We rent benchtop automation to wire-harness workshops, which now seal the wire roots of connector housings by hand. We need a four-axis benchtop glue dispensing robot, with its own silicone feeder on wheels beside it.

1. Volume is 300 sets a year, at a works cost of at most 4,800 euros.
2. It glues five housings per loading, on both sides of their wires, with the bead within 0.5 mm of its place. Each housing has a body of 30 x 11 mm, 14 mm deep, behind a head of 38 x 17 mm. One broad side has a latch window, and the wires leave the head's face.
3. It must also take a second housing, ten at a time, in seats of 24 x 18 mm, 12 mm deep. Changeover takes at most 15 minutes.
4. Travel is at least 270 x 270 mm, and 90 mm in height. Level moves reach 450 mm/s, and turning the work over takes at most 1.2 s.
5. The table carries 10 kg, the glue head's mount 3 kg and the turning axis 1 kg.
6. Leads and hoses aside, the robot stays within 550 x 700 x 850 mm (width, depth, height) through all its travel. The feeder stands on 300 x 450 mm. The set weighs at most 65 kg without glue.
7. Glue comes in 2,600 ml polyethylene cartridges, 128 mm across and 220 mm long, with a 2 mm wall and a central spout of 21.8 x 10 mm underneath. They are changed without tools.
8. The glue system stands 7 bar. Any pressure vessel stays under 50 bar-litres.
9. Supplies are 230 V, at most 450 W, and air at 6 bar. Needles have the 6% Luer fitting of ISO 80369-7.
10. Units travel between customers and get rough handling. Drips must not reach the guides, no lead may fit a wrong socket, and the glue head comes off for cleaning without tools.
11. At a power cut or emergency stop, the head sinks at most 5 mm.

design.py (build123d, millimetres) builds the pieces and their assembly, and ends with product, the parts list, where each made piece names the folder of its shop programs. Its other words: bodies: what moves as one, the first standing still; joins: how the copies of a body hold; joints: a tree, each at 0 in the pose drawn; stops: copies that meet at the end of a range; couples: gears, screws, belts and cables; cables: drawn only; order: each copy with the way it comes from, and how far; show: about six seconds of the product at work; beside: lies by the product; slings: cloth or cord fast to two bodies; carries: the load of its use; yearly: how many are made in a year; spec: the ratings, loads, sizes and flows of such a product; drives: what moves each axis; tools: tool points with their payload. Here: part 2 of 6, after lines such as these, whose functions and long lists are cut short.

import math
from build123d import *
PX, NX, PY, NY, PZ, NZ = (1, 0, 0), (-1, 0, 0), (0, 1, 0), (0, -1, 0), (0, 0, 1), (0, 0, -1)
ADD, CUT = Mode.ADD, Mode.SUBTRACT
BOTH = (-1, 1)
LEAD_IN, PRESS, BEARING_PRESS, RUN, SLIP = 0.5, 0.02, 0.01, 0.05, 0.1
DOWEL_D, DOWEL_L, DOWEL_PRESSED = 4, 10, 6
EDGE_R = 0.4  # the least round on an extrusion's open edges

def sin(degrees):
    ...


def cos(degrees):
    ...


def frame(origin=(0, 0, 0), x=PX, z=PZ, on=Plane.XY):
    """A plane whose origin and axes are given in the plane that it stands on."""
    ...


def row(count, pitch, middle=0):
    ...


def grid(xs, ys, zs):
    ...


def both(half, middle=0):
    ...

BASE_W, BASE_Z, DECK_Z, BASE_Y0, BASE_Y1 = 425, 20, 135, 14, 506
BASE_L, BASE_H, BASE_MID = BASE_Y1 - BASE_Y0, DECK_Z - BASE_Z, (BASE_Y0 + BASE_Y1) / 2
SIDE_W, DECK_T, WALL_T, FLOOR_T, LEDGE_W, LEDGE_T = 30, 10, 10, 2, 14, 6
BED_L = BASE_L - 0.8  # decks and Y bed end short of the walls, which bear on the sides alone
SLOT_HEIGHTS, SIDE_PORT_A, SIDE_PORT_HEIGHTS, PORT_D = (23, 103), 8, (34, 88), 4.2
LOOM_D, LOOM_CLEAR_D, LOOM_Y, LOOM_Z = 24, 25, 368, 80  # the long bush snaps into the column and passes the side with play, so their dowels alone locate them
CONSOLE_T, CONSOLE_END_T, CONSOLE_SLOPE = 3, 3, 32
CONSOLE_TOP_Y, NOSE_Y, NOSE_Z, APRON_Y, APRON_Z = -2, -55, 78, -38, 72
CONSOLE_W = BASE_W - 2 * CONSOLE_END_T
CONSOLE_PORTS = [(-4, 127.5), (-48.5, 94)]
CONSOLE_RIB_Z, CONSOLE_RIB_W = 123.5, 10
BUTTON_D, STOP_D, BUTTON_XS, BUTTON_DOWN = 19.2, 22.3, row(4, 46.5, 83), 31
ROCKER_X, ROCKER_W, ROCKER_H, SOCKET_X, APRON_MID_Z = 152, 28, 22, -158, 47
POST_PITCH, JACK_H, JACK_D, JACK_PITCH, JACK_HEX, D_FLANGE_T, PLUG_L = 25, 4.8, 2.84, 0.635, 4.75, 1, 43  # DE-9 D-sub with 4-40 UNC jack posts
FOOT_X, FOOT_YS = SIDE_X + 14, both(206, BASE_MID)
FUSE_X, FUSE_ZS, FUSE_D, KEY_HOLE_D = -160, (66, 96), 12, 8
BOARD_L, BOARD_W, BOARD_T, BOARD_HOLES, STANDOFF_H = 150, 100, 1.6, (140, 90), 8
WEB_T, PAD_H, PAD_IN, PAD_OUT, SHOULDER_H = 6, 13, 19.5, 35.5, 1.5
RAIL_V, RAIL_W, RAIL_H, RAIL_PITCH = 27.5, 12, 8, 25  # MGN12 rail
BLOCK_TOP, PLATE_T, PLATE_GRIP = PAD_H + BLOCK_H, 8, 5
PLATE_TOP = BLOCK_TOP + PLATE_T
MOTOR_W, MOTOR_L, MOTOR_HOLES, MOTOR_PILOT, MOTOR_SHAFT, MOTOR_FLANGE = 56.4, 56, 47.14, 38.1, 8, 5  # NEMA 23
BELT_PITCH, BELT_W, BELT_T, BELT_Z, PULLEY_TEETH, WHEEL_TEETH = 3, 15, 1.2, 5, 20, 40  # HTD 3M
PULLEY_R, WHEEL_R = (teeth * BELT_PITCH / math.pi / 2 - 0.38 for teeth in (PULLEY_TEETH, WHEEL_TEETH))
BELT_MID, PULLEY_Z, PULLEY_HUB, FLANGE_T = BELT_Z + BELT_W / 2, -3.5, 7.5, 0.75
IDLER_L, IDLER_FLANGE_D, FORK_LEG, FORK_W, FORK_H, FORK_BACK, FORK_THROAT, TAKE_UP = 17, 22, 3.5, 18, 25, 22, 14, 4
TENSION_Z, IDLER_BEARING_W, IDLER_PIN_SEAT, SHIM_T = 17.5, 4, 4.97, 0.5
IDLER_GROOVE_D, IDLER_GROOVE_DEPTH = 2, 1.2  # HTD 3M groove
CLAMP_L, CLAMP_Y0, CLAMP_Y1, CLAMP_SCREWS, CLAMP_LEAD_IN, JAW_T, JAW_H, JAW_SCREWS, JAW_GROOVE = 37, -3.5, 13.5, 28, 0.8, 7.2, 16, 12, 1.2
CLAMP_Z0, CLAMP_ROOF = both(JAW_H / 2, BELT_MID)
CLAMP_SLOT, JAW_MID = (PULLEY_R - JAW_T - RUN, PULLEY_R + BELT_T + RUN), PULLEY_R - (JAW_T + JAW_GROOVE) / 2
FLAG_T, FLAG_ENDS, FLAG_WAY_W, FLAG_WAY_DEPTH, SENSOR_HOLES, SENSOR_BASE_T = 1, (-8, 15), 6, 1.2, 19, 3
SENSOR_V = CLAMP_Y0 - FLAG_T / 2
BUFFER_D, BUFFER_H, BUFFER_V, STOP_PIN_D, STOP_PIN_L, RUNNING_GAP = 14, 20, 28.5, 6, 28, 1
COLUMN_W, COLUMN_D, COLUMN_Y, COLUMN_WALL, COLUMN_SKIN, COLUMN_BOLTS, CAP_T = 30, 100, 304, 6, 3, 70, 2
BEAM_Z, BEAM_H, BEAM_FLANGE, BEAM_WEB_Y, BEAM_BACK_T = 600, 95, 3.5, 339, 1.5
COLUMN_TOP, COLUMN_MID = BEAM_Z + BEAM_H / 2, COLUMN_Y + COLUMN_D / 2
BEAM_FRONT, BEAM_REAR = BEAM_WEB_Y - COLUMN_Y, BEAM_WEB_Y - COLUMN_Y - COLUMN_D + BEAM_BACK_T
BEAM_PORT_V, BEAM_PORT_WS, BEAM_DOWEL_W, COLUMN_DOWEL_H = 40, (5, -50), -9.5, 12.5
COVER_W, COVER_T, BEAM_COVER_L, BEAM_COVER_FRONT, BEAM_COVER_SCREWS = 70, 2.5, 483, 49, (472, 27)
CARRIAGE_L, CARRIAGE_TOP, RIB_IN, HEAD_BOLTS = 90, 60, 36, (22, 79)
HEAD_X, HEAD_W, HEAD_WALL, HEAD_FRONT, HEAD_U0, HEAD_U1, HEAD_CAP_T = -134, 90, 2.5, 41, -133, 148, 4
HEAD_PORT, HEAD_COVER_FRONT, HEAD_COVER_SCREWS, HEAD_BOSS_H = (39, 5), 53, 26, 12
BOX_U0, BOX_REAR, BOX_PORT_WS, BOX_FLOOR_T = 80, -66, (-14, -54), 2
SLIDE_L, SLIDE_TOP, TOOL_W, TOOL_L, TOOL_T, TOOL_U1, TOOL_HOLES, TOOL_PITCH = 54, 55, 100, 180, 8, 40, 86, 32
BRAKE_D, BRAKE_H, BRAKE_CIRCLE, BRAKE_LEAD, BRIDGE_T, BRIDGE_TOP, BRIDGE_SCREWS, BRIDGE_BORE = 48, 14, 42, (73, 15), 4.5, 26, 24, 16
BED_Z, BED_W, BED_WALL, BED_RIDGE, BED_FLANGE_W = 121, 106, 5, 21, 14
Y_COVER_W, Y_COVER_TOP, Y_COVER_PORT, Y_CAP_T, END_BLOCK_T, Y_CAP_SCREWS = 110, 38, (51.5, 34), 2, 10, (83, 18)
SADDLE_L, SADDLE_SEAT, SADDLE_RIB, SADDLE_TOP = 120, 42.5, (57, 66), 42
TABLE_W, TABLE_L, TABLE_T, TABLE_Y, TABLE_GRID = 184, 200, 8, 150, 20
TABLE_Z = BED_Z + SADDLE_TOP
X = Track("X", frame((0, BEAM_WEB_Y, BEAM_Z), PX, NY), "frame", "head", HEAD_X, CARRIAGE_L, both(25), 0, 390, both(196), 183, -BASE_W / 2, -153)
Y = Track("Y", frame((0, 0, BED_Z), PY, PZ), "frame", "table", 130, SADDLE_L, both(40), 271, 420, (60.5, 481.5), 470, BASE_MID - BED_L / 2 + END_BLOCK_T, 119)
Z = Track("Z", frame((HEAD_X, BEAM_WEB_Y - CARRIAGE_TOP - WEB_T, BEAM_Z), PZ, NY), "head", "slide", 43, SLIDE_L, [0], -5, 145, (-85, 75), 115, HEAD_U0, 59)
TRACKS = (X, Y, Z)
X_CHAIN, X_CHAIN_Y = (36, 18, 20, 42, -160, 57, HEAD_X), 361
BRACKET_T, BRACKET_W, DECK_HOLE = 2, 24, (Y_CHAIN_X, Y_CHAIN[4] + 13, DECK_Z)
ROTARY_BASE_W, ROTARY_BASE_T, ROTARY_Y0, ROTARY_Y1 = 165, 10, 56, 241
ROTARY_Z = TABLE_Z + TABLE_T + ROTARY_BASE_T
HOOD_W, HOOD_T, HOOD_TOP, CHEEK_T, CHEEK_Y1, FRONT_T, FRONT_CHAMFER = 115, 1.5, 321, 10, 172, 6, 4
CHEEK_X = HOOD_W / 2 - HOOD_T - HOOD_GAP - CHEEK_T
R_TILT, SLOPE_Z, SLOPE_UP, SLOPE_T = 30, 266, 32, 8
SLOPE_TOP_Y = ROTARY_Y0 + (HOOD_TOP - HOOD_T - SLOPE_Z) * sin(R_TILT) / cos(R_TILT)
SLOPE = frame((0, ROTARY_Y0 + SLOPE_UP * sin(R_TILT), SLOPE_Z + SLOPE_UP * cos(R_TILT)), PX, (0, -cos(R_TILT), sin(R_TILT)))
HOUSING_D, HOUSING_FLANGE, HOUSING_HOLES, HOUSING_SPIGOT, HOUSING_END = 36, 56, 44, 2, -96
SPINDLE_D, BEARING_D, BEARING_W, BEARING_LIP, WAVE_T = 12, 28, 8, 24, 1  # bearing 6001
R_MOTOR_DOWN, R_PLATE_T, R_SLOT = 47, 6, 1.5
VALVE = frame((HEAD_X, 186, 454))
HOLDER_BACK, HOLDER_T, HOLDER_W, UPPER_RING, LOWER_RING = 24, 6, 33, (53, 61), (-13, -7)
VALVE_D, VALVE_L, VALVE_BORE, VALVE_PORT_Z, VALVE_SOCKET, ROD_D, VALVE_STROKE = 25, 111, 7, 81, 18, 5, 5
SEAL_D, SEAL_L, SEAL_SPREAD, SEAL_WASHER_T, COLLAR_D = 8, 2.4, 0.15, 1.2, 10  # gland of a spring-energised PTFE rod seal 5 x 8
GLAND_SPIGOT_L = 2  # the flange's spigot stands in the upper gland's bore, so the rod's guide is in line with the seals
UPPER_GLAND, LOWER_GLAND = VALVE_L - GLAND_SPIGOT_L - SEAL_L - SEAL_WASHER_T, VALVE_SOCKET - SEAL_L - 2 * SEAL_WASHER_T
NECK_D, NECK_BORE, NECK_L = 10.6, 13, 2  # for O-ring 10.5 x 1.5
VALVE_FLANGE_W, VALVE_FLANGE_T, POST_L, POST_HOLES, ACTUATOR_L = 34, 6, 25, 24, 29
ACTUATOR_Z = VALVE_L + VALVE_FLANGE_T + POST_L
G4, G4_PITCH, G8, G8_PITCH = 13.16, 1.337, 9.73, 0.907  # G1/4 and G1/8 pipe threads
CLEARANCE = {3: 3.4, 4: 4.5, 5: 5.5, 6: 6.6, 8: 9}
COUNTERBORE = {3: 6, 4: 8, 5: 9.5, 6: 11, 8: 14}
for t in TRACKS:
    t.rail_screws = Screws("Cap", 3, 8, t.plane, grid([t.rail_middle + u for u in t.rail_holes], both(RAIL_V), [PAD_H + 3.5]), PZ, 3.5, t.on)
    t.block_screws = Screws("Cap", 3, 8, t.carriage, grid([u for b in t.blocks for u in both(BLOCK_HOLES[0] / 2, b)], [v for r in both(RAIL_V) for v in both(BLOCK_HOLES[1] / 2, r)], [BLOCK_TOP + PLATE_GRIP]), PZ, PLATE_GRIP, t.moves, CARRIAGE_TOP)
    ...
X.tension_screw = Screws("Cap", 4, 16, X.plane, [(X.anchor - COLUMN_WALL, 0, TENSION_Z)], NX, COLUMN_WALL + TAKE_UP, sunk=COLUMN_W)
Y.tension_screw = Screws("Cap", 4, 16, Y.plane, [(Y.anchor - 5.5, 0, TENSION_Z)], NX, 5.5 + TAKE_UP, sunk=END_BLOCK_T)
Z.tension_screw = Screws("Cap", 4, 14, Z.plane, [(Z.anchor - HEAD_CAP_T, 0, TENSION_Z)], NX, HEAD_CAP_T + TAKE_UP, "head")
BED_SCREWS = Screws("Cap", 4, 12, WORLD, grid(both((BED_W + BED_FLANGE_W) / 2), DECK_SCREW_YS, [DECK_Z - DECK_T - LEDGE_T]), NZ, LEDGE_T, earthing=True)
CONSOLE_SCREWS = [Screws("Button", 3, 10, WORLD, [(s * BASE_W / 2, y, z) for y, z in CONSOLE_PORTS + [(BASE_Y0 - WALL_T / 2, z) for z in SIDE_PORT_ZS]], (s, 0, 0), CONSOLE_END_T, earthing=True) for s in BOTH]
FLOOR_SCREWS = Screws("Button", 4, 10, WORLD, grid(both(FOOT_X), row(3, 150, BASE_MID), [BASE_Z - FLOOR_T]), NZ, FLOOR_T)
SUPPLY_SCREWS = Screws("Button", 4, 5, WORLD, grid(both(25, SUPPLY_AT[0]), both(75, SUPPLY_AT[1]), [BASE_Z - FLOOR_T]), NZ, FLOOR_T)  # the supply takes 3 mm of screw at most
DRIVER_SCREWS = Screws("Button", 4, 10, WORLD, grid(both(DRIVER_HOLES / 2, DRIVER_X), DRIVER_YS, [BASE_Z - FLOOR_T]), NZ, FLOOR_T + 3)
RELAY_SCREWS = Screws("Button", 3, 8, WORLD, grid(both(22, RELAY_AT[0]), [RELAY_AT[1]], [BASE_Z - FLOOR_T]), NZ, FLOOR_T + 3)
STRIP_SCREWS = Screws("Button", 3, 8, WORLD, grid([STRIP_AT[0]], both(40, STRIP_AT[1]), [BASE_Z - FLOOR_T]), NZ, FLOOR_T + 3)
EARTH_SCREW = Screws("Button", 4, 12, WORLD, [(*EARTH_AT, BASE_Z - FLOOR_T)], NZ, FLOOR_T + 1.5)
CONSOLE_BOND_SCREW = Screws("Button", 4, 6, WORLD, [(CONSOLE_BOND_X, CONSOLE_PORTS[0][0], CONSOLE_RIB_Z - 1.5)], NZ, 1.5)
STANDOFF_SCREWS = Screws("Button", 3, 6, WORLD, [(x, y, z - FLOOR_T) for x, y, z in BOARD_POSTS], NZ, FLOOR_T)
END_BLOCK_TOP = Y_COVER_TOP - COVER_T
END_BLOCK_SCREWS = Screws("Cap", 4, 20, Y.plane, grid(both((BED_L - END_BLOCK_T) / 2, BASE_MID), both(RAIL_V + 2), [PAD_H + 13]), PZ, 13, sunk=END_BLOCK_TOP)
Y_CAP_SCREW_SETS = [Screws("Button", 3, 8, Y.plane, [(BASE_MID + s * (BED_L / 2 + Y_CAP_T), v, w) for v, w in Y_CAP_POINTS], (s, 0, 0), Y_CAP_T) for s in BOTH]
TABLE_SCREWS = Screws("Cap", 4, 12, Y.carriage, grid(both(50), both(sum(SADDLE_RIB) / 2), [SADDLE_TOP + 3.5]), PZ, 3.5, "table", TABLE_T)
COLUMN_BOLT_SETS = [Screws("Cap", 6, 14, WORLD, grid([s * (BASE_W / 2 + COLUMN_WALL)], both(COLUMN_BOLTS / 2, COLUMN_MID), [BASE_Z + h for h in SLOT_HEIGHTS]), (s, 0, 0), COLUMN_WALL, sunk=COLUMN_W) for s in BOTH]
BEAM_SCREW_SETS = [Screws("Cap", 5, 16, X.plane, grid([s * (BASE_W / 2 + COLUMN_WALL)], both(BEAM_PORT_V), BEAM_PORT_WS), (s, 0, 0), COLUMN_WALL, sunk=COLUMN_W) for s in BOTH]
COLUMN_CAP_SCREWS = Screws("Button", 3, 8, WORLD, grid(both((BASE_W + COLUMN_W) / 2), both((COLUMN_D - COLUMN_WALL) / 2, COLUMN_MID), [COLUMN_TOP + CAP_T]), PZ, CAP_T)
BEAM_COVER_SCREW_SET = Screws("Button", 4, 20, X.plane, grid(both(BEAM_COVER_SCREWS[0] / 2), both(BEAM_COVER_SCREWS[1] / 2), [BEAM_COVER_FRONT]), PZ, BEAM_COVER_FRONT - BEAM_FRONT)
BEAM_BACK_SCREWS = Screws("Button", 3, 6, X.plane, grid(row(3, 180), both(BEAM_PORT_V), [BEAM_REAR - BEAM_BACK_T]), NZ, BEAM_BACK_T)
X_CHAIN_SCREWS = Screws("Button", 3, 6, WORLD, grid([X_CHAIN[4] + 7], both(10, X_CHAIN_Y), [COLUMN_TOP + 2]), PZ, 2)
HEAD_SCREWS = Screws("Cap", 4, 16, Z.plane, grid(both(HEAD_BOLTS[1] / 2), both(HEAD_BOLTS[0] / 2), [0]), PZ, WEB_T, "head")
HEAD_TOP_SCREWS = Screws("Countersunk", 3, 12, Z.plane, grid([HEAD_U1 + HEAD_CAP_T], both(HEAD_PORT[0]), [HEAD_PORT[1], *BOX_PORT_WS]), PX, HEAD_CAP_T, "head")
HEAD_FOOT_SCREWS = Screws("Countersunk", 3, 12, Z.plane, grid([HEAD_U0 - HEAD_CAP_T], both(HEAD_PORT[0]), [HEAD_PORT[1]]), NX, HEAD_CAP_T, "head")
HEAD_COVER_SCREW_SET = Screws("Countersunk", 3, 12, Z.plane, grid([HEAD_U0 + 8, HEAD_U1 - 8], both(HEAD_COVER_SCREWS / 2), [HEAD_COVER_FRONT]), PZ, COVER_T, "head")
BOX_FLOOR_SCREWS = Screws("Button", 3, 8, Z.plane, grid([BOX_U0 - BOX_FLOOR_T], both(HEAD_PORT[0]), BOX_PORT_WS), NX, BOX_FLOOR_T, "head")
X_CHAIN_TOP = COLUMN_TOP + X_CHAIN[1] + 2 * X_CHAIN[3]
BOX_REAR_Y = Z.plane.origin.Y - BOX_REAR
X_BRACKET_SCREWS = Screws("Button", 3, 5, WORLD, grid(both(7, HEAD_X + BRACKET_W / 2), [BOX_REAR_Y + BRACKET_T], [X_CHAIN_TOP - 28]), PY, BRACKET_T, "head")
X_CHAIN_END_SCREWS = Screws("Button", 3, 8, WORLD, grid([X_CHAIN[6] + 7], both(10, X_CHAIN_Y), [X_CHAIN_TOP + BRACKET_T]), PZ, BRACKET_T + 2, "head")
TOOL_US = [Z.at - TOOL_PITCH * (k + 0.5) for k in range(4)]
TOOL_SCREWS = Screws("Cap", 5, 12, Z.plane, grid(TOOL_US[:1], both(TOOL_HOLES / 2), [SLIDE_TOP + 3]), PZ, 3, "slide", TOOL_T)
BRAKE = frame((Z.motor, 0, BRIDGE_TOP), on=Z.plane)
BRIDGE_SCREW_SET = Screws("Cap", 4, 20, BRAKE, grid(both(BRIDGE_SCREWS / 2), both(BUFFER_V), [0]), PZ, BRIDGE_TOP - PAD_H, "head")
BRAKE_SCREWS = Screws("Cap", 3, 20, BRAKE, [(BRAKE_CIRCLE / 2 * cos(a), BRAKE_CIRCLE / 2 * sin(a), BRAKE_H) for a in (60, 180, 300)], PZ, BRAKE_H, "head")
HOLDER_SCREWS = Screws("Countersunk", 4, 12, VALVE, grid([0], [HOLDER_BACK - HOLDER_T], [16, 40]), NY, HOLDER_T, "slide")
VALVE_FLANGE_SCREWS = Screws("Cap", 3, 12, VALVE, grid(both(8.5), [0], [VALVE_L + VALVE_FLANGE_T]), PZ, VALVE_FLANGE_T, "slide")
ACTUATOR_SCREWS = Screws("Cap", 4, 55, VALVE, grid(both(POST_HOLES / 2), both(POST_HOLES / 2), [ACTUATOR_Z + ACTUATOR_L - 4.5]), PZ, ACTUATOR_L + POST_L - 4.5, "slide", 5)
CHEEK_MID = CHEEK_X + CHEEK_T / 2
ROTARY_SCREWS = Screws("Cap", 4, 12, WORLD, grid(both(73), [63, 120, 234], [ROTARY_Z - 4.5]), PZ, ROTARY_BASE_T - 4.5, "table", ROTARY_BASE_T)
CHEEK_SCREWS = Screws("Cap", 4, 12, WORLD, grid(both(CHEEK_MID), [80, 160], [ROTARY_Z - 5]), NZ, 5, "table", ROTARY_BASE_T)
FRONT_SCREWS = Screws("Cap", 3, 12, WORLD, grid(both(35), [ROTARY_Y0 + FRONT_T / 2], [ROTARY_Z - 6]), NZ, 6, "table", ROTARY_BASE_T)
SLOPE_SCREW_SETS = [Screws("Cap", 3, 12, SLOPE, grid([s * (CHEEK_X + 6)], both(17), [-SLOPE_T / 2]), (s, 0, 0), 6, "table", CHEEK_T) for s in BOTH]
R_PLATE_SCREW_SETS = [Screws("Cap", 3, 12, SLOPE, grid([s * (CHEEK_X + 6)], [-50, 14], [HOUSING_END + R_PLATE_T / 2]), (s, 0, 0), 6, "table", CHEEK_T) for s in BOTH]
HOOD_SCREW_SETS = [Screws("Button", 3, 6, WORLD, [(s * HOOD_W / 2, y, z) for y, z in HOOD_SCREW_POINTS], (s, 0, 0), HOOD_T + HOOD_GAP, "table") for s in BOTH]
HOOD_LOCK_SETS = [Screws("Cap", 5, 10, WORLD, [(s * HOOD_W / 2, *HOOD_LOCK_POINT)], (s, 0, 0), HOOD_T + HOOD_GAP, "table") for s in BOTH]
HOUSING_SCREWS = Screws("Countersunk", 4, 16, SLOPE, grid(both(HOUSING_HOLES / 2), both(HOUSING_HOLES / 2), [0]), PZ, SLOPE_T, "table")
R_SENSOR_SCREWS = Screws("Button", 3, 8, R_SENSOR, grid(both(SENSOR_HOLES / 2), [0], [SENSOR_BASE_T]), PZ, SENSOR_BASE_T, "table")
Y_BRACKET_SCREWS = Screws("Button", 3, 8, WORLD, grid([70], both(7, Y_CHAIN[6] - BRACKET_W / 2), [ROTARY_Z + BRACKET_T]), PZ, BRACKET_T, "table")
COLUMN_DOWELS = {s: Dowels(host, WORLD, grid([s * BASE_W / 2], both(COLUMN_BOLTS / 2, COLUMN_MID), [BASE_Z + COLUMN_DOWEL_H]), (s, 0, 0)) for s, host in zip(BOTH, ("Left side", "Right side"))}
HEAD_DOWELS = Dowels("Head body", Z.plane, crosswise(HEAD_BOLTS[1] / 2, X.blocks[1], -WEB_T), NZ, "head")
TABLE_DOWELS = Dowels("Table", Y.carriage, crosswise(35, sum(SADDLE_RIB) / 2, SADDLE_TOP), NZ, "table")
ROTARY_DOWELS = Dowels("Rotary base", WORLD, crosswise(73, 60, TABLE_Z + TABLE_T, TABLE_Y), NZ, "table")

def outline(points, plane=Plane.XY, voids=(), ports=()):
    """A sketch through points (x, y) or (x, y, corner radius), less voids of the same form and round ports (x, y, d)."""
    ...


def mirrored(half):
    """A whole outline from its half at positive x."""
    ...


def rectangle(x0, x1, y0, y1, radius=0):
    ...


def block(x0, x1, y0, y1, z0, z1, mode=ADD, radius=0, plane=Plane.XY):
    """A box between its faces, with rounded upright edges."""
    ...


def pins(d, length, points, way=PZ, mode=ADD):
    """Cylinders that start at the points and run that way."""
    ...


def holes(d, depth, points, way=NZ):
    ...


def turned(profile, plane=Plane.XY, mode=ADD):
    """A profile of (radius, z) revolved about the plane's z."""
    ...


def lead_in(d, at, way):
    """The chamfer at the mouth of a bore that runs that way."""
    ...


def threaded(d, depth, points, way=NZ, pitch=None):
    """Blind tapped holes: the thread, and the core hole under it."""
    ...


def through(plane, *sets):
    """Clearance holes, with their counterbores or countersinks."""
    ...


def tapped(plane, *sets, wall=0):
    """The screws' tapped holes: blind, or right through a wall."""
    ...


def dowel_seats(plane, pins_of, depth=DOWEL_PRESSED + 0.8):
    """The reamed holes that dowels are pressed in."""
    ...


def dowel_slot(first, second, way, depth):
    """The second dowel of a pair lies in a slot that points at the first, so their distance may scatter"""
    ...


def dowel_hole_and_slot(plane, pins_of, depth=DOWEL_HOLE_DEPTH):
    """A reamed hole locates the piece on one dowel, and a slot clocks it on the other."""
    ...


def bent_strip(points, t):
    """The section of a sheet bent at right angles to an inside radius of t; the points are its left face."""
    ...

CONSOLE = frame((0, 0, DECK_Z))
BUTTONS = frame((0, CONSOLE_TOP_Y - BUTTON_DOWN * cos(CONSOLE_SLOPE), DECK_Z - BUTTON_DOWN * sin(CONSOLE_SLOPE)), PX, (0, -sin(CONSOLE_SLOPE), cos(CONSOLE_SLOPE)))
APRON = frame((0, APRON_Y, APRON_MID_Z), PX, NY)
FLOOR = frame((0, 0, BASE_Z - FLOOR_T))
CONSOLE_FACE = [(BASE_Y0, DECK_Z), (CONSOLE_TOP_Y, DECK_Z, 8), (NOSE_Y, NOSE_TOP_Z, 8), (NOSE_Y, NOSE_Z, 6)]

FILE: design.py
def console_section():
    lip, slope = APRON_Y + FLOOR_T + 0.2, sin(CONSOLE_SLOPE) / cos(CONSOLE_SLOPE)
    front, back = both(CONSOLE_RIB_W / 2, CONSOLE_PORTS[0][0])
    under = lambda y: DECK_Z - CONSOLE_T / cos(CONSOLE_SLOPE) - (CONSOLE_TOP_Y - y) * slope
    loop = [*CONSOLE_FACE, (APRON_Y, APRON_Z), (lip, APRON_Z), (lip, APRON_Z - 6), (lip + CONSOLE_T, APRON_Z - 6), (lip + CONSOLE_T, APRON_Z + 2.5, 1), (NOSE_Y + CONSOLE_T, NOSE_Z + 2.2, 3),
            (NOSE_Y + CONSOLE_T, 90, 0.5), (-44.5, 90, 2), (-44.5, under(-44.5), 1), (front, under(front), 1), (front, CONSOLE_RIB_Z, 0.5), (back, CONSOLE_RIB_Z, 0.5), (back, DECK_Z - CONSOLE_T, 1), (BASE_Y0, DECK_Z - CONSOLE_T)]
    return outline([(p[0], p[1] - DECK_Z, *p[2:]) for p in loop], Plane.YZ)


def make_console():
    with BuildPart() as part:
        extrude(console_section(), CONSOLE_W / 2, both=True)
        tapped(CONSOLE, *CONSOLE_SCREWS, CONSOLE_BOND_SCREW)
        for k, x in enumerate(BUTTON_XS):
            holes(STOP_D if k == 2 else BUTTON_D, CONSOLE_T + 1, [CONSOLE.to_local_coords(BUTTONS.from_local_coords((x, 0, 0)))], -BUTTONS.z_dir)
    return part.part


CONSOLE_END = {s: frame((s * (BASE_W - CONSOLE_END_T) / 2, 0, 0), PY, PX) for s in BOTH}


def make_console_end():
    with BuildPart() as part:
        extrude(outline([*CONSOLE_FACE, (APRON_Y, APRON_Z, 3), (APRON_Y, BASE_Z - FLOOR_T, 3), (BASE_Y0, BASE_Z - FLOOR_T)]), CONSOLE_END_T / 2, both=True)
        through(CONSOLE_END[1], CONSOLE_SCREWS[1])
    return part.part


def make_floor():
    """The tray of the electrics; its front flange is the apron with mains switch and pendant socket."""
    apron = Plane(FLOOR.location.inverse() * APRON.location)
    with BuildPart() as part:
        section = bent_strip([(BASE_Y1 + WALL_T, 0), (APRON_Y, 0), (APRON_Y, APRON_Z - 0.3 - FLOOR.origin.Z)], FLOOR_T)
        extrude(outline(section, Plane.YZ), CONSOLE_W / 2 - 0.3, both=True)
        block(*both(ROCKER_W / 2, ROCKER_X), *both(ROCKER_H / 2), -FLOOR_T, 0, CUT, plane=apron)
        block(*both(9.7, SOCKET_X), *both(5.7), -FLOOR_T, 0, CUT, 2, apron)
        for x in row(12, 12, -85):
            block(*both(2.5, x), 22, 62, 0, FLOOR_T, CUT, 2)  # air inlet
        through(FLOOR, FLOOR_SCREWS, SUPPLY_SCREWS, DRIVER_SCREWS, RELAY_SCREWS, STRIP_SCREWS, EARTH_SCREW, STANDOFF_SCREWS)
        holes(3.1, FLOOR_T, [apron.from_local_coords((x, 0, 0)) for x in both(POST_PITCH / 2, SOCKET_X)], PY)
        holes(KEY_HOLE_D, FLOOR_T, [(0, Y.lock_screw.seats[0].position.Y, FLOOR_T)])  # the key reaches the Y fork's lock screw through it
        holes(CLEARANCE[8], FLOOR_T, grid(both(FOOT_X), FOOT_YS, [FLOOR_T]))
    return part.part


def make_motion_board():
    with BuildPart() as part:
        block(*both(BOARD_L / 2), *both(BOARD_W / 2), 0, BOARD_T)
        holes(3.2, BOARD_T, grid(both(BOARD_HOLES[0] / 2), both(BOARD_HOLES[1] / 2), [BOARD_T]))
    return part.part


# ================================================================ pieces that the three tracks share
def rail_pad(stock):
    """A rail's pad with its shoulder, from outside to inside; stock is what the mill takes off the seat."""
    edge = RAIL_V - RAIL_W / 2 + stock
    return [(PAD_OUT, PAD_H + stock), (edge, PAD_H + stock), (edge, PAD_H + SHOULDER_H), (PAD_IN, PAD_H + SHOULDER_H), (PAD_IN, 0, 0.4)]


def track_openings(track):
    """Centres and half sizes of the windows in the web, for the home switch and for the fork's lock screw."""
    return [(track.sensor, SENSOR_V, 4.5, 8), (track.idler - (FORK_BACK + FORK_THROAT) / 2, 0, 6, CLEARANCE[4] / 2)]


def track_holes(track):
    """The seats of rails, stop pins, motor, home switch and idler fork, and the groove that the home flag runs in."""
    tapped(track.plane, track.rail_screws, track.motor_screws)
    tapped(track.plane, track.sensor_screws, wall=WEB_T)
    holes(STOP_PIN_D - PRESS, STOP_PIN_L - BUFFER_H + 0.8, track.buffers)
    for p in track.buffers:
        lead_in(STOP_PIN_D - PRESS, p, NZ)
    block(track.flag_way[0][0], track.flag_way[1][0], *both(FLAG_WAY_W / 2, SENSOR_V), -FLAG_WAY_DEPTH, 0, CUT)
    holes(FLAG_WAY_W, FLAG_WAY_DEPTH, track.flag_way, PZ)
    holes(MOTOR_PILOT + 0.1, WEB_T, [(track.motor, 0, 0)])
    lead_in(MOTOR_PILOT + 0.1, (track.motor, 0, -WEB_T), PZ)
    for u, v, long, wide in track_openings(track):
        block(*both(long, u), *both(wide, v), -WEB_T, 0, CUT, 2.2)


def make_idler_fork():
    """Its legs grip the h8 pin, which slides in the bearings, and leave the idler 0.1 of end play."""
    low, high = FORK_LEG - SLIP / 2, FORK_H - FORK_LEG + SLIP / 2
    with BuildPart() as part:
        block(-FORK_BACK, 8, *both(FORK_W / 2), 0, FORK_H)
        extrude(outline([(9, low), (-FORK_THROAT, low, 3.2), (-FORK_THROAT, high, 3.2), (9, high)], Plane.XZ), FORK_W, both=True, mode=CUT)
        holes(IDLER_PIN_SEAT, FORK_H, [(0, 0, FORK_H)])
        tapped(X.fork, X.lock_screw)
        tapped(X.fork, X.tension_screw, wall=FORK_BACK - FORK_THROAT + 1)
    return part.part


def make_idler():
    """Its grooves take the belt's teeth and run out through the flanges. It runs on two 695 bearings, which stop against its inner rib."""
    rim, seat = IDLER_FLANGE_D / 2, (13 - BEARING_PRESS) / 2
    half = [(seat - 0.7, IDLER_L / 2 - IDLER_BEARING_W), (seat, IDLER_L / 2 - IDLER_BEARING_W), (seat, IDLER_L / 2 - 0.3), (seat + 0.3, IDLER_L / 2), (rim, IDLER_L / 2), (rim, IDLER_L / 2 - FLANGE_T), (PULLEY_R, IDLER_L / 2 - FLANGE_T)]
    with BuildPart() as part:
        turned(half + [(r, -z) for r, z in reversed(half)])
        with PolarLocations(PULLEY_R - IDLER_GROOVE_DEPTH + IDLER_GROOVE_D / 2, PULLEY_TEETH):
            Hole(IDLER_GROOVE_D / 2)
    return part.part


def make_belt_clamp():
    """It goes down over the jaw and the belt's ends, and its outer leg keeps their teeth in the grooves."""
    (jaw, belt), lead = CLAMP_SLOT, CLAMP_LEAD_IN
    with BuildPart() as part:
        extrude(outline([(CLAMP_Y0, CLAMP_Z0), (jaw - lead, CLAMP_Z0), (jaw, CLAMP_Z0 + lead), (jaw, CLAMP_ROOF), (belt, CLAMP_ROOF), (belt, CLAMP_Z0 + lead), (belt + lead, CLAMP_Z0),
                         (CLAMP_Y1, CLAMP_Z0), (CLAMP_Y1, BLOCK_TOP), (CLAMP_Y0, BLOCK_TOP)], Plane.YZ), CLAMP_L / 2, both=True)
        through(X.carriage, X.jaw_screws)
        tapped(X.carriage, X.clamp_screws, wall=BLOCK_TOP - CLAMP_ROOF)
        tapped(X.carriage, X.flag_screws, wall=jaw - CLAMP_Y0)
    return part.part


JAW_GROOVES = row(12, BELT_PITCH)
JAW = {t: frame((0, PULLEY_R, BELT_MID), PX, PY, on=t.carriage) for t in TRACKS}


def make_belt_jaw():
    """Its grooves take six teeth of each end of the HTD 3M belt; two screws from above draw it up into the clamp."""
    with BuildPart() as part:
        block(*both(CLAMP_L / 2), *both(JAW_H / 2), -JAW_T, 0)
        for x in JAW_GROOVES:
            block(*both(1, x), *both(JAW_H / 2), -JAW_GROOVE, 0, CUT)
        tapped(JAW[X], X.jaw_screws)
    return part.part


FLAG = {t: frame((0, CLAMP_Y0, 0), PX, NY, on=t.carriage) for t in TRACKS}


def make_home_flag():
    back, front = FLAG_ENDS
    with BuildPart() as part:
        extrude(outline([(back, 0), (front, 0), (front, 6, 1), (5, 6, 1), (5, 21, 2), (-5, 21, 2), (-5, 6, 1), (back, 6, 1)]), FLAG_T, dir=PZ)
        through(FLAG[X], X.flag_screws)
    return part.part


# ================================================================ Y axis
def bed_section(stock=0):
    edge, wall, seat = BED_W / 2, BED_W / 2 - BED_WALL, DECK_Z - DECK_T - BED_Z
    half = [(edge, -WEB_T, 1), (edge, seat - LEDGE_T, 1), (edge + BED_FLANGE_W, seat - LEDGE_T, 1), (edge + BED_FLANGE_W, seat), (edge, seat), (edge, BED_RIDGE, 1), (wall, BED_RIDGE, 1), (wall, 0, 2), (PAD_OUT, 0, 2), *rail_pad(stock)]
    return outline(mirrored(half), Plane.YZ)


def make_y_bed():
    with BuildPart() as part:
        extrude(bed_section().moved(Pos(BASE_MID, 0, 0)), BED_L / 2, both=True)
        track_holes(Y)
        through(Y.plane, BED_SCREWS)
        tapped(Y.plane, END_BLOCK_SCREWS)
    return part.part


END_BLOCK = {s: frame((BASE_MID + s * BED_L / 2, 0, 0), (0, -s, 0), (-s, 0, 0), on=Y.plane) for s in BOTH}


def make_end_block():
    """Carries the cover and its cap, and anchors the tension screw"""
    edge = BED_W / 2 - BED_WALL - 0.5
    with BuildPart() as part:
        extrude(outline(mirrored([(8, 6, 2), (8, 17, 3.2), (24, 17, 3.2), (24, PAD_H), (edge, PAD_H), (edge, END_BLOCK_TOP, 1)])), END_BLOCK_T, dir=PZ)
        through(END_BLOCK[-1], END_BLOCK_SCREWS, Y.tension_screw)
        holes(3, END_BLOCK_T, grid(both(Y_CAP_SCREWS[0] / 2), [Y_CAP_SCREWS[1]], [END_BLOCK_T]))
    return part.part


def y_cover_section():
    edge, skirt = Y_COVER_W / 2, Y_COVER_PORT[1] - 3.5
    return outline(mirrored([(edge, Y_COVER_TOP, 1), (edge, skirt, 1), (edge - 7, skirt, 1), (edge - 7, END_BLOCK_TOP, 0.5)]), Plane.YZ)


Y_COVER = frame((BASE_MID, 0, 0), on=Y.plane)


def make_y_cover():
    with BuildPart() as part:
        extrude(y_cover_section(), BED_L / 2, both=True)
        tapped(Y_COVER, *Y_CAP_SCREW_SETS)
    return part.part


def make_y_cap():
    with BuildPart() as part:
        block(*both(Y_COVER_W / 2), DECK_Z - BED_Z, Y_COVER_TOP, -Y_CAP_T, 0, radius=1)
        through(END_BLOCK[-1], Y_CAP_SCREW_SETS[0])
    return part.part


def saddle_section(stock=0):
    """It dips under the cover's skirts, so that drips miss the rails; stock is what the mill takes off the blocks' seat and the ribs."""
    inner, outer = SADDLE_RIB
    return outline(mirrored([(SADDLE_SEAT, BLOCK_TOP - stock), (SADDLE_SEAT, 22, 1), (inner - 2, 22, 1), (inner - 2, 16.5, 1), (outer + 2, 16.5, 1), (outer + 2, 20, 1), (outer, 22, 1), (outer, SADDLE_TOP + stock), (inner, SADDLE_TOP + stock),
                             (inner, 29, 1), (46.5, 29, 1), (46.5, PLATE_TOP, 1)]), Plane.YZ)


def make_saddle():
    with BuildPart() as part:
        extrude(saddle_section(), SADDLE_L / 2, both=True)
        through(Y.carriage, Y.block_screws, Y.clamp_screws)
        tapped(Y.carriage, TABLE_SCREWS)
        dowel_hole_and_slot(Y.carriage, TABLE_DOWELS)
    return part.part


TABLE = frame((0, TABLE_Y, TABLE_Z))


def make_table():
    with BuildPart() as part:
        block(*both(TABLE_W / 2), *both(TABLE_L / 2), 0, TABLE_T, radius=3)
        holes(4, TABLE_T, grid(row(5, TABLE_GRID), row(9, TABLE_GRID), [TABLE_T]))  # M4 grid for fixtures
        through(TABLE, TABLE_SCREWS)
        tapped(TABLE, ROTARY_SCREWS, wall=TABLE_T)
        dowel_seats(TABLE, TABLE_DOWELS, TABLE_T)
        dowel_hole_and_slot(TABLE, ROTARY_DOWELS, TABLE_T)
    return part.part


# ================================================================ gantry
COLUMN = {s: frame((s * BASE_W / 2, COLUMN_MID, BASE_Z)) for s in BOTH}
BEAM_DOWELS = {s: [X.plane.from_local_coords((s * BASE_W / 2, v, BEAM_DOWEL_W)) for v in both(BEAM_PORT_V)] for s in BOTH}


def column_section(hand):
    end, line = COLUMN_D / 2, 24
    grooves = [p for y in both(43)[::-1] for p in ((0, y + 2, EDGE_R), (1.5, y + 2), (1.5, y - 2), (0, y - 2, EDGE_R))]
    skin = [(0, -end, 1), (COLUMN_W, -end, 1.5), (COLUMN_W, line - 1), (COLUMN_W - 0.8, line), (COLUMN_W, line + 1), (COLUMN_W, end, 1.5), (0, end, 1), *grooves]
    void = rectangle(COLUMN_WALL, COLUMN_W - COLUMN_SKIN, *both(end - COLUMN_WALL), 1.5)
    skin, void = ([(hand * p[0], *p[1:]) for p in loop] for loop in (skin, void))
    return outline(skin, voids=[void])


def column(hand):
    plane, k, out = COLUMN[hand], hand > 0, (hand, 0, 0)
    with BuildPart() as part:
        extrude(column_section(hand), COLUMN_TOP - BASE_Z, dir=PZ)
        through(plane, COLUMN_BOLT_SETS[k], BEAM_SCREW_SETS[k], *[X.tension_screw] * (hand < 0))
        beam_dowels = [plane.to_local_coords(p) for p in BEAM_DOWELS[hand]]
        holes(DOWEL_D, COLUMN_W, beam_dowels, out)
        dowel_slot(*beam_dowels, out, COLUMN_WALL)
        dowel_hole_and_slot(plane, COLUMN_DOWELS[hand], COLUMN_WALL)
        if hand < 0:
            holes(LOOM_D, COLUMN_WALL, grid([0], [LOOM_Y - COLUMN_MID], [LOOM_Z - BASE_Z, BEAM_Z - BASE_Z]), out)
        tapped(plane, COLUMN_CAP_SCREWS)
        tapped(plane, BEAM_COVER_SCREW_SET, wall=COLUMN_WALL)
    return part.part


def make_left_column():
    return column(-1)


def make_right_column():
    return column(1)


COLUMN_CAP = {s: frame((s * (BASE_W + COLUMN_W) / 2, COLUMN_MID, COLUMN_TOP)) for s in BOTH}


def make_column_cap():
    with BuildPart() as part:
        block(*both(COLUMN_W / 2), *both(COLUMN_D / 2), 0, CAP_T, radius=1.5)
        through(COLUMN_CAP[1], COLUMN_CAP_SCREWS)
    return part.part


def beam_section(stock=0):
    """An H: rails and belt lie before its web, motor and leads behind it."""
    edge, inner = BEAM_H / 2, BEAM_H / 2 - BEAM_FLANGE
    half = [(PAD_OUT, -WEB_T, 1), (PAD_OUT, -14, 2), (inner, -14, 1), (inner, -45, 1), (PAD_OUT, -45, 2), (PAD_OUT, BEAM_REAR), (edge, BEAM_REAR), (edge, BEAM_FRONT, 2), (inner, BEAM_FRONT, 1), (inner, 11, 1), (PAD_OUT, 11), *rail_pad(stock)]
    return outline(mirrored(half), Plane.YZ, ports=[(v, w, PORT_D) for v in both(BEAM_PORT_V) for w in BEAM_PORT_WS])


def make_beam():
    with BuildPart() as part:
        extrude(beam_section(), BASE_W / 2, both=True)
        track_holes(X)
        tapped(X.plane, *BEAM_SCREW_SETS, wall=12)
        tapped(X.plane, BEAM_BACK_SCREWS)
        tapped(X.plane, X_CHAIN_SCREWS, wall=BEAM_H / 2 - PAD_OUT)
        for s in BOTH:
            holes(4 - PRESS, 8, [X.plane.to_local_coords(p) for p in BEAM_DOWELS[s]], (-s, 0, 0))
        holes(16, BEAM_FLANGE, [(X_CHAIN[4] - 17, BEAM_H / 2, BEAM_WEB_Y - X_CHAIN_Y - 2)], NY)
    return part.part


def beam_cover_section():
    edge, rib, inside = COVER_W / 2, BEAM_COVER_SCREWS[1] / 2, BEAM_COVER_FRONT - COVER_T
    return outline(mirrored([(edge - 7, BEAM_COVER_FRONT, 3), (edge, BEAM_COVER_FRONT - 5, 2), (edge, BEAM_FRONT, EDGE_R), (edge - COVER_T, BEAM_FRONT, EDGE_R), (edge - COVER_T, inside - 3.8, 1), (edge - 7.8, inside, 1),
                             (rib + 4, inside, 1), (rib + 4, BEAM_FRONT, EDGE_R), (rib - 4, BEAM_FRONT, EDGE_R), (rib - 4, inside, 1)]), Plane.YZ)


def make_beam_cover():
    with BuildPart() as part:
        extrude(beam_cover_section(), BEAM_COVER_L / 2, both=True)
        through(X.plane, BEAM_COVER_SCREW_SET)
    return part.part


BEAM_BACK = frame((0, 0, BEAM_REAR - BEAM_BACK_T), on=X.plane)


def make_beam_back():
    with BuildPart() as part:
        block(*both(BASE_W / 2 - 0.3), *both(BEAM_H / 2), 0, BEAM_BACK_T, radius=1)
        through(BEAM_BACK, BEAM_BACK_SCREWS)
        for x in row(5, 10, X.motor):
            block(*both(2, x), -22, 22, 0, BEAM_BACK_T, CUT, 1.5)
    return part.part


def make_x_carriage():
    edge = BEAM_H / 2 - BEAM_FLANGE - RUNNING_GAP
    with BuildPart() as part:
        block(*both(CARRIAGE_L / 2), *both(edge), BLOCK_TOP, CARRIAGE_TOP)
        block(*both(CARRIAGE_L / 2), *both(RIB_IN), PLATE_TOP, CARRIAGE_TOP, CUT)
        through(X.carriage, X.block_screws, X.clamp_screws)
        tapped(X.carriage, HEAD_SCREWS)
        dowel_hole_and_slot(X.carriage, HEAD_DOWELS)
    return part.part


# ================================================================ head and Z axis
def head_section(stock=0):
    edge, inner = HEAD_W / 2, HEAD_W / 2 - HEAD_WALL
    return outline(mirrored([(edge, -WEB_T), (edge, 22), (edge - 0.6, 23), (edge, 24), (edge, HEAD_FRONT, 1), (inner, HEAD_FRONT, 1), (inner, 10, 1), (PAD_OUT, 10), *rail_pad(stock)]), Plane.YZ)


def make_head_body():
    with BuildPart() as part:
        extrude(head_section().moved(Pos(HEAD_U0, 0, 0)), HEAD_U1 - HEAD_U0, dir=PX)
        track_holes(Z)
        through(Z.plane, HEAD_SCREWS)
        tapped(Z.plane, HEAD_TOP_SCREWS, HEAD_FOOT_SCREWS, BRIDGE_SCREW_SET)
        dowel_seats(Z.plane, HEAD_DOWELS)
        holes(6, WEB_T, [(*BRAKE_LEAD, 0)])  # the brake's lead
    return part.part


def head_cover_section():
    edge, inside = COVER_W / 2, HEAD_COVER_FRONT - COVER_T
    return outline(mirrored([(edge - 7, HEAD_COVER_FRONT, 3), (edge, HEAD_COVER_FRONT - 4, 2), (edge, HEAD_FRONT + 2, 1), (edge - COVER_T, HEAD_FRONT + 2, 1), (edge - COVER_T, inside - 3, 1), (edge - 7.7, inside, 1)]), Plane.YZ)


HEAD_COVER = frame(((HEAD_U0 + HEAD_U1) / 2, 0, 0), on=Z.plane)

def make_head_cover():
    with BuildPart() as part:
        extrude(head_cover_section(), (HEAD_U1 - HEAD_U0) / 2 - 0.2, both=True)
        through(HEAD_COVER, HEAD_COVER_SCREW_SET)
    return part.part


HEAD_TOP, HEAD_FOOT = frame((HEAD_U1, 0, 0), NY, NX, on=Z.plane), frame((HEAD_U0, 0, 0), PY, PX, on=Z.plane)


def head_cap(plane, rear):
    """An end plate of the head, with the bosses that the cover is screwed to."""
    edge = HEAD_W / 2
    with BuildPart() as part:
        extrude(outline(mirrored([(edge, rear, 1.5), (edge, HEAD_FRONT, 1), (COVER_W / 2, HEAD_COVER_FRONT - 4, 2), (COVER_W / 2 - 7, HEAD_COVER_FRONT, 3)])), HEAD_CAP_T, dir=NZ)
        for x in both(HEAD_COVER_SCREWS / 2):
            block(*both(6, x), HEAD_COVER_FRONT - COVER_T - 10, HEAD_COVER_FRONT - COVER_T, 0, HEAD_BOSS_H, radius=2)
        through(plane, HEAD_TOP_SCREWS, HEAD_FOOT_SCREWS, Z.tension_screw)
        tapped(plane, HEAD_COVER_SCREW_SET, wall=10)
    return part.part


def make_head_top():
    return head_cap(HEAD_TOP, BOX_REAR)


def make_head_foot():
    return head_cap(HEAD_FOOT, -WEB_T)


def motor_box_section():
    edge, inner = HEAD_W / 2, HEAD_W / 2 - HEAD_WALL
    bosses = [p for w in BOX_PORT_WS for p in ((inner, w + 3.5, 0.5), (PAD_OUT, w + 3.5, 2), (PAD_OUT, w - 3.5, 2), (inner, w - 3.5, 0.5))]
    flutes = [p for w in row(4, 11, -36) for p in ((edge, w - 1), (edge - 0.6, w), (edge, w + 1))]
    return outline(mirrored([(edge, BOX_REAR, 1.5), *flutes, (edge, -WEB_T), (inner, -WEB_T), *bosses, (inner, BOX_REAR + 3.5, 1)]), Plane.YZ)


BOX_LEAD = (Z.motor, MOTOR_W / 2 + 3, BOX_REAR + 3.5)


def make_motor_box():
    with BuildPart() as part:
        extrude(motor_box_section().moved(Pos(BOX_U0, 0, 0)), HEAD_U1 - BOX_U0, dir=PX)
        tapped(Z.plane, HEAD_TOP_SCREWS, BOX_FLOOR_SCREWS)
        tapped(Z.plane, X_BRACKET_SCREWS, wall=3.5)
        holes(8, 3.5, [BOX_LEAD])  # motor lead
    return part.part


BOX_FLOOR = frame((BOX_U0 - BOX_FLOOR_T, 0, 0), PY, PX, on=Z.plane)


def make_motor_box_floor():
    with BuildPart() as part:
        block(*both(HEAD_W / 2), BOX_REAR, -WEB_T - 0.2, 0, BOX_FLOOR_T, radius=1.5)
        through(BOX_FLOOR, BOX_FLOOR_SCREWS)
    return part.part


X_BRACKET = frame((HEAD_X + BRACKET_W / 2, BOX_REAR_Y, X_CHAIN_TOP + BRACKET_T))


def make_x_chain_bracket():
    with BuildPart() as part:
        extrude(outline(bent_strip([(0, -36), (0, 0), (X_CHAIN_Y + X_CHAIN[0] / 2 - BOX_REAR_Y, 0)], BRACKET_T), Plane.YZ), BRACKET_W / 2, both=True)
        through(X_BRACKET, X_BRACKET_SCREWS, X_CHAIN_END_SCREWS)
    return part.part


def make_z_slide():
    edge, step = HEAD_W / 2 - HEAD_WALL - RUNNING_GAP, HEAD_FRONT + RUNNING_GAP
    with BuildPart() as part:
        extrude(outline(mirrored([(edge, BLOCK_TOP), (edge, step), (TOOL_W / 2, step), (TOOL_W / 2, SLIDE_TOP), (RIB_IN, SLIDE_TOP), (RIB_IN, PLATE_TOP)]), Plane.YZ), SLIDE_L / 2, both=True)
        through(Z.carriage, Z.block_screws, Z.clamp_screws)
        threaded(5, 10.3, grid(both(TOOL_PITCH / 2), both(TOOL_HOLES / 2), [SLIDE_TOP]))
    return part.part


TOOL = frame((0, 0, SLIDE_TOP), on=Z.plane)


def make_tool_plate():
    """Its four pairs of holes let it be set higher or lower on the slide."""
    with BuildPart() as part:
        block(TOOL_U1 - TOOL_L, TOOL_U1, *both(TOOL_W / 2), 0, TOOL_T, radius=2)
        holes(CLEARANCE[5], TOOL_T, grid(TOOL_US, both(TOOL_HOLES / 2), [TOOL_T]))
        holes(COUNTERBORE[5], TOOL_T - TOOL_SCREWS.grip, grid(TOOL_US, both(TOOL_HOLES / 2), [TOOL_T]))
        tapped(TOOL, HOLDER_SCREWS, wall=TOOL_T)
    return part.part


def make_brake_bridge():
    """Carries the brake over the Z pulley; its feet stand on the rail seats, against their shoulders"""
    foot = RAIL_V - RAIL_W / 2 + RUN
    with BuildPart() as part:
        block(*both(BRAKE_D / 2), *both(PAD_OUT), PAD_H - BRIDGE_TOP, 0)
        block(*both(BRAKE_D / 2), *both(foot), PAD_H - BRIDGE_TOP, -BRIDGE_T, CUT)
        holes(BRIDGE_BORE, BRIDGE_T, [(0, 0, 0)])
        through(BRAKE, BRIDGE_SCREW_SET)
        tapped(BRAKE, BRAKE_SCREWS, wall=BRIDGE_T)
    return part.part


# ================================================================ valve
VALVE_R, COLLAR_R, ROD_R = (VALVE_D - SLIP) / 2, (COLLAR_D - SLIP) / 2, (ROD_D - RUN) / 2
THUMB_SCREWS = [(0, -VALVE_R, sum(UPPER_RING) / 2), (0, -COLLAR_R, sum(LOWER_RING) / 2)]


def make_valve_holder():
    back, edge = HOLDER_BACK - HOLDER_T, HOLDER_W / 2
    with BuildPart() as part:
        extrude(outline(mirrored([(10, LOWER_RING[0]), (10, LOWER_RING[1] + 3, 10), (edge, 8), (edge, UPPER_RING[1])]), Plane.XZ.offset(-back)), HOLDER_T, dir=PY)
        for (z0, z1), half, bore in ((UPPER_RING, edge, VALVE_D), (LOWER_RING, 10, COLLAR_D)):
            front = -bore / 2 - 5
            extrude(outline([(-half, back), (-half, front, 5), (half, front, 5), (half, back)], Plane.XY.offset(z0)), z1 - z0, dir=PZ)
            holes(bore, z1 - z0, [(0, 0, z1)])
            holes(3, 6, [(0, front, (z0 + z1) / 2)], PY)
        lead_in(VALVE_D, (0, 0, UPPER_RING[1]), NZ)
        through(VALVE, HOLDER_SCREWS)
    return part.part


def make_valve_body():
    r, bore = VALVE_R, VALVE_BORE / 2
    with BuildPart() as part:
        turned([(NECK_BORE / 2 + 0.3, 0), (9, 0), (r, 8), (r, VALVE_L - LEAD_IN), (r - LEAD_IN, VALVE_L), (SEAL_D / 2 + 0.15, VALVE_L), (SEAL_D / 2, VALVE_L - 0.3), (SEAL_D / 2, UPPER_GLAND), (bore, UPPER_GLAND),
                (bore, VALVE_SOCKET), (5.5, VALVE_SOCKET), (5.5, VALVE_SOCKET - 1.5), (6, VALVE_SOCKET - 1.5), (6, NECK_L), (NECK_BORE / 2, NECK_L), (NECK_BORE / 2, 0.3)])
        tapped(VALVE, VALVE_FLANGE_SCREWS)
        holes(G8, 6.8, [(-r, 0, VALVE_PORT_Z)], PX)
        holes(8.8, 8.4, [(-r, 0, VALVE_PORT_Z)], PX)
        holes(6, r, [(-r, 0, VALVE_PORT_Z)], PX)
        holes(2.5, 3, grid([r], [0], both(9, VALVE_PORT_Z + 6)), NX)
    return part.part


def make_valve_flange():
    with BuildPart() as part:
        block(*both(VALVE_FLANGE_W / 2), *both(VALVE_FLANGE_W / 2), 0, VALVE_FLANGE_T, radius=4)
        pins(SEAL_D - RUN, GLAND_SPIGOT_L, [(0, 0, 0)], NZ)
        holes(ROD_D, VALVE_FLANGE_T + GLAND_SPIGOT_L, [(0, 0, VALVE_FLANGE_T)])
        through(frame((0, 0, VALVE_L), on=VALVE), VALVE_FLANGE_SCREWS)
        tapped(frame((0, 0, VALVE_L), on=VALVE), ACTUATOR_SCREWS, wall=VALVE_FLANGE_T)
    return part.part


def make_valve_post():
    with BuildPart() as part:
        turned(rectangle(2.1, 3.5, 0, POST_L))
    return part.part


ROD_TIP, ROD_THREAD, ROD_TOP = LOWER_GLAND - 1, ACTUATOR_Z - 12, ACTUATOR_Z - 1
ROD_HEAD, WAIST_R, WAIST_L, WAIST_CONE = VALVE_SOCKET - 0.7, 1.6, 11, 2.4  # cones of 20 degrees
ROD_WAIST = [(r, ROD_HEAD + z) for r, z in ((ROD_R, 0), (WAIST_R, WAIST_CONE), (WAIST_R, WAIST_L - WAIST_CONE), (ROD_R, WAIST_L))]


def make_valve_rod():
    """Its head shuts the lower seal; pushed down, its waist opens it, and on the way back it draws the glue in"""
    r = ROD_R
    with BuildPart() as part:
        turned([(0, ROD_TIP), (r - LEAD_IN, ROD_TIP), (r, ROD_TIP + 1.4), *ROD_WAIST, (r, ROD_THREAD - 1), (2, ROD_THREAD), (2, ROD_TOP - LEAD_IN), (2 - LEAD_IN, ROD_TOP), (0, ROD_TOP)])
    return part.part


def make_seal_washer():
    """A wall of a rod seal's gland, 0.05 clear of the rod; its cone faces away from the seal and leads the rod in"""
    bore, r = ROD_R + RUN, (SEAL_D - RUN) / 2
    with BuildPart() as part:
        turned([(bore, 0), (r, 0), (r, SEAL_WASHER_T), (bore + 0.6, SEAL_WASHER_T), (bore, SEAL_WASHER_T - 0.6)])
    return part.part


OUTLET_TOP, CHAMBER_D, CHAMBER_Z = VALVE_SOCKET - 0.2, 6.8, 2


def make_valve_outlet():
    """M12x1 into the body, where it seats on its shoulder, seals on its neck and shuts the lower seal in between two washers; M5 for the Luer-lock adapter."""
    neck = NECK_D / 2
    with BuildPart() as part:
        turned([(2.5, LOWER_RING[1]), (8, LOWER_RING[1]), (8, 0), (neck, 0), (neck, NECK_L), (6, NECK_L), (6, VALVE_SOCKET - 3.2), (neck, VALVE_SOCKET - 2.5), (neck, OUTLET_TOP),
                (SEAL_D / 2 + 0.3, OUTLET_TOP), (SEAL_D / 2, OUTLET_TOP - 0.8), (SEAL_D / 2, LOWER_GLAND), (CHAMBER_D / 2, LOWER_GLAND), (CHAMBER_D / 2, CHAMBER_Z), (2.5, CHAMBER_Z)])
        for s in BOTH:
            block(*both(2, s * 9), -9, 9, LOWER_RING[1], 0, CUT)
    return part.part


# ================================================================ rotary unit
ROTARY = frame((0, ROTARY_Y0, ROTARY_Z))
CHEEK = {s: frame((s * CHEEK_MID, ROTARY_Y0, ROTARY_Z), PY, PX) for s in BOTH}
ROTARY_FRONT = frame((0, ROTARY_Y0 + FRONT_T, ROTARY_Z), PX, NY)
ROTARY_L, FRONT_H, CHEEK_H = ROTARY_Y1 - ROTARY_Y0, SLOPE_Z - 5 - ROTARY_Z, HOOD_TOP - HOOD_T - ROTARY_Z


def make_rotary_base():
    with BuildPart() as part:
        block(*both(ROTARY_BASE_W / 2), -2, ROTARY_L + 1, -ROTARY_BASE_T, 0, radius=2)
        block(-36, 36, 40, 85, -ROTARY_BASE_T, 0, CUT, 8)  # room for the motor plate
        through(ROTARY, ROTARY_SCREWS, CHEEK_SCREWS, FRONT_SCREWS)
        tapped(ROTARY, Y_BRACKET_SCREWS, wall=ROTARY_BASE_T)
        dowel_seats(ROTARY, ROTARY_DOWELS)
    return part.part


def cheek(hand):
    k = hand > 0
    with BuildPart() as part:
        extrude(outline([(FRONT_T, 0), (CHEEK_Y1 - ROTARY_Y0, 0), (CHEEK_Y1 - ROTARY_Y0, CHEEK_H - 2), (SLOPE_TOP_Y - ROTARY_Y0 - 2 * sin(R_TILT) / cos(R_TILT), CHEEK_H - 2), (0, SLOPE_Z - ROTARY_Z, 3), (0, FRONT_H + 0.3), (FRONT_T, FRONT_H + 0.3, 3.2)]), CHEEK_T / 2, both=True)
        through(CHEEK[hand], SLOPE_SCREW_SETS[k], R_PLATE_SCREW_SETS[k])
        tapped(CHEEK[hand], CHEEK_SCREWS)
        tapped(CHEEK[hand], HOOD_SCREW_SETS[k], HOOD_LOCK_SETS[k], wall=CHEEK_T)
    return part.part


def make_left_cheek():
    return cheek(-1)


def make_right_cheek():
    return cheek(1)


def make_rotary_front():
    edge = CHEEK_X + CHEEK_T
    with BuildPart() as part:
        extrude(outline([(0, 0), (FRONT_T, 0), (FRONT_T, FRONT_H), (FRONT_CHAMFER, FRONT_H), (0, FRONT_H - FRONT_CHAMFER)], frame(x=PZ, z=NX)), edge, both=True)
        tapped(ROTARY_FRONT, FRONT_SCREWS, *HOOD_SCREW_SETS)
    return part.part


R_LEAD, R_MOTOR_LEAD = (-33, -10), (MOTOR_W / 2 + 4.5, -R_MOTOR_DOWN)


def make_slope_plate():
    with BuildPart() as part:
        block(*both(CHEEK_X), -SLOPE_UP, SLOPE_UP - 3, -SLOPE_T, 0)
        holes(BEARING_LIP, SLOPE_T, [(0, 0, 0)])
        holes(HOUSING_D, HOUSING_SPIGOT, [(0, 0, -SLOPE_T)], PZ)
        lead_in(HOUSING_D, (0, 0, -SLOPE_T), PZ)
        through(SLOPE, HOUSING_SCREWS)
        tapped(SLOPE, *SLOPE_SCREW_SETS)
        tapped(SLOPE, R_SENSOR_SCREWS, wall=SLOPE_T)
    return part.part
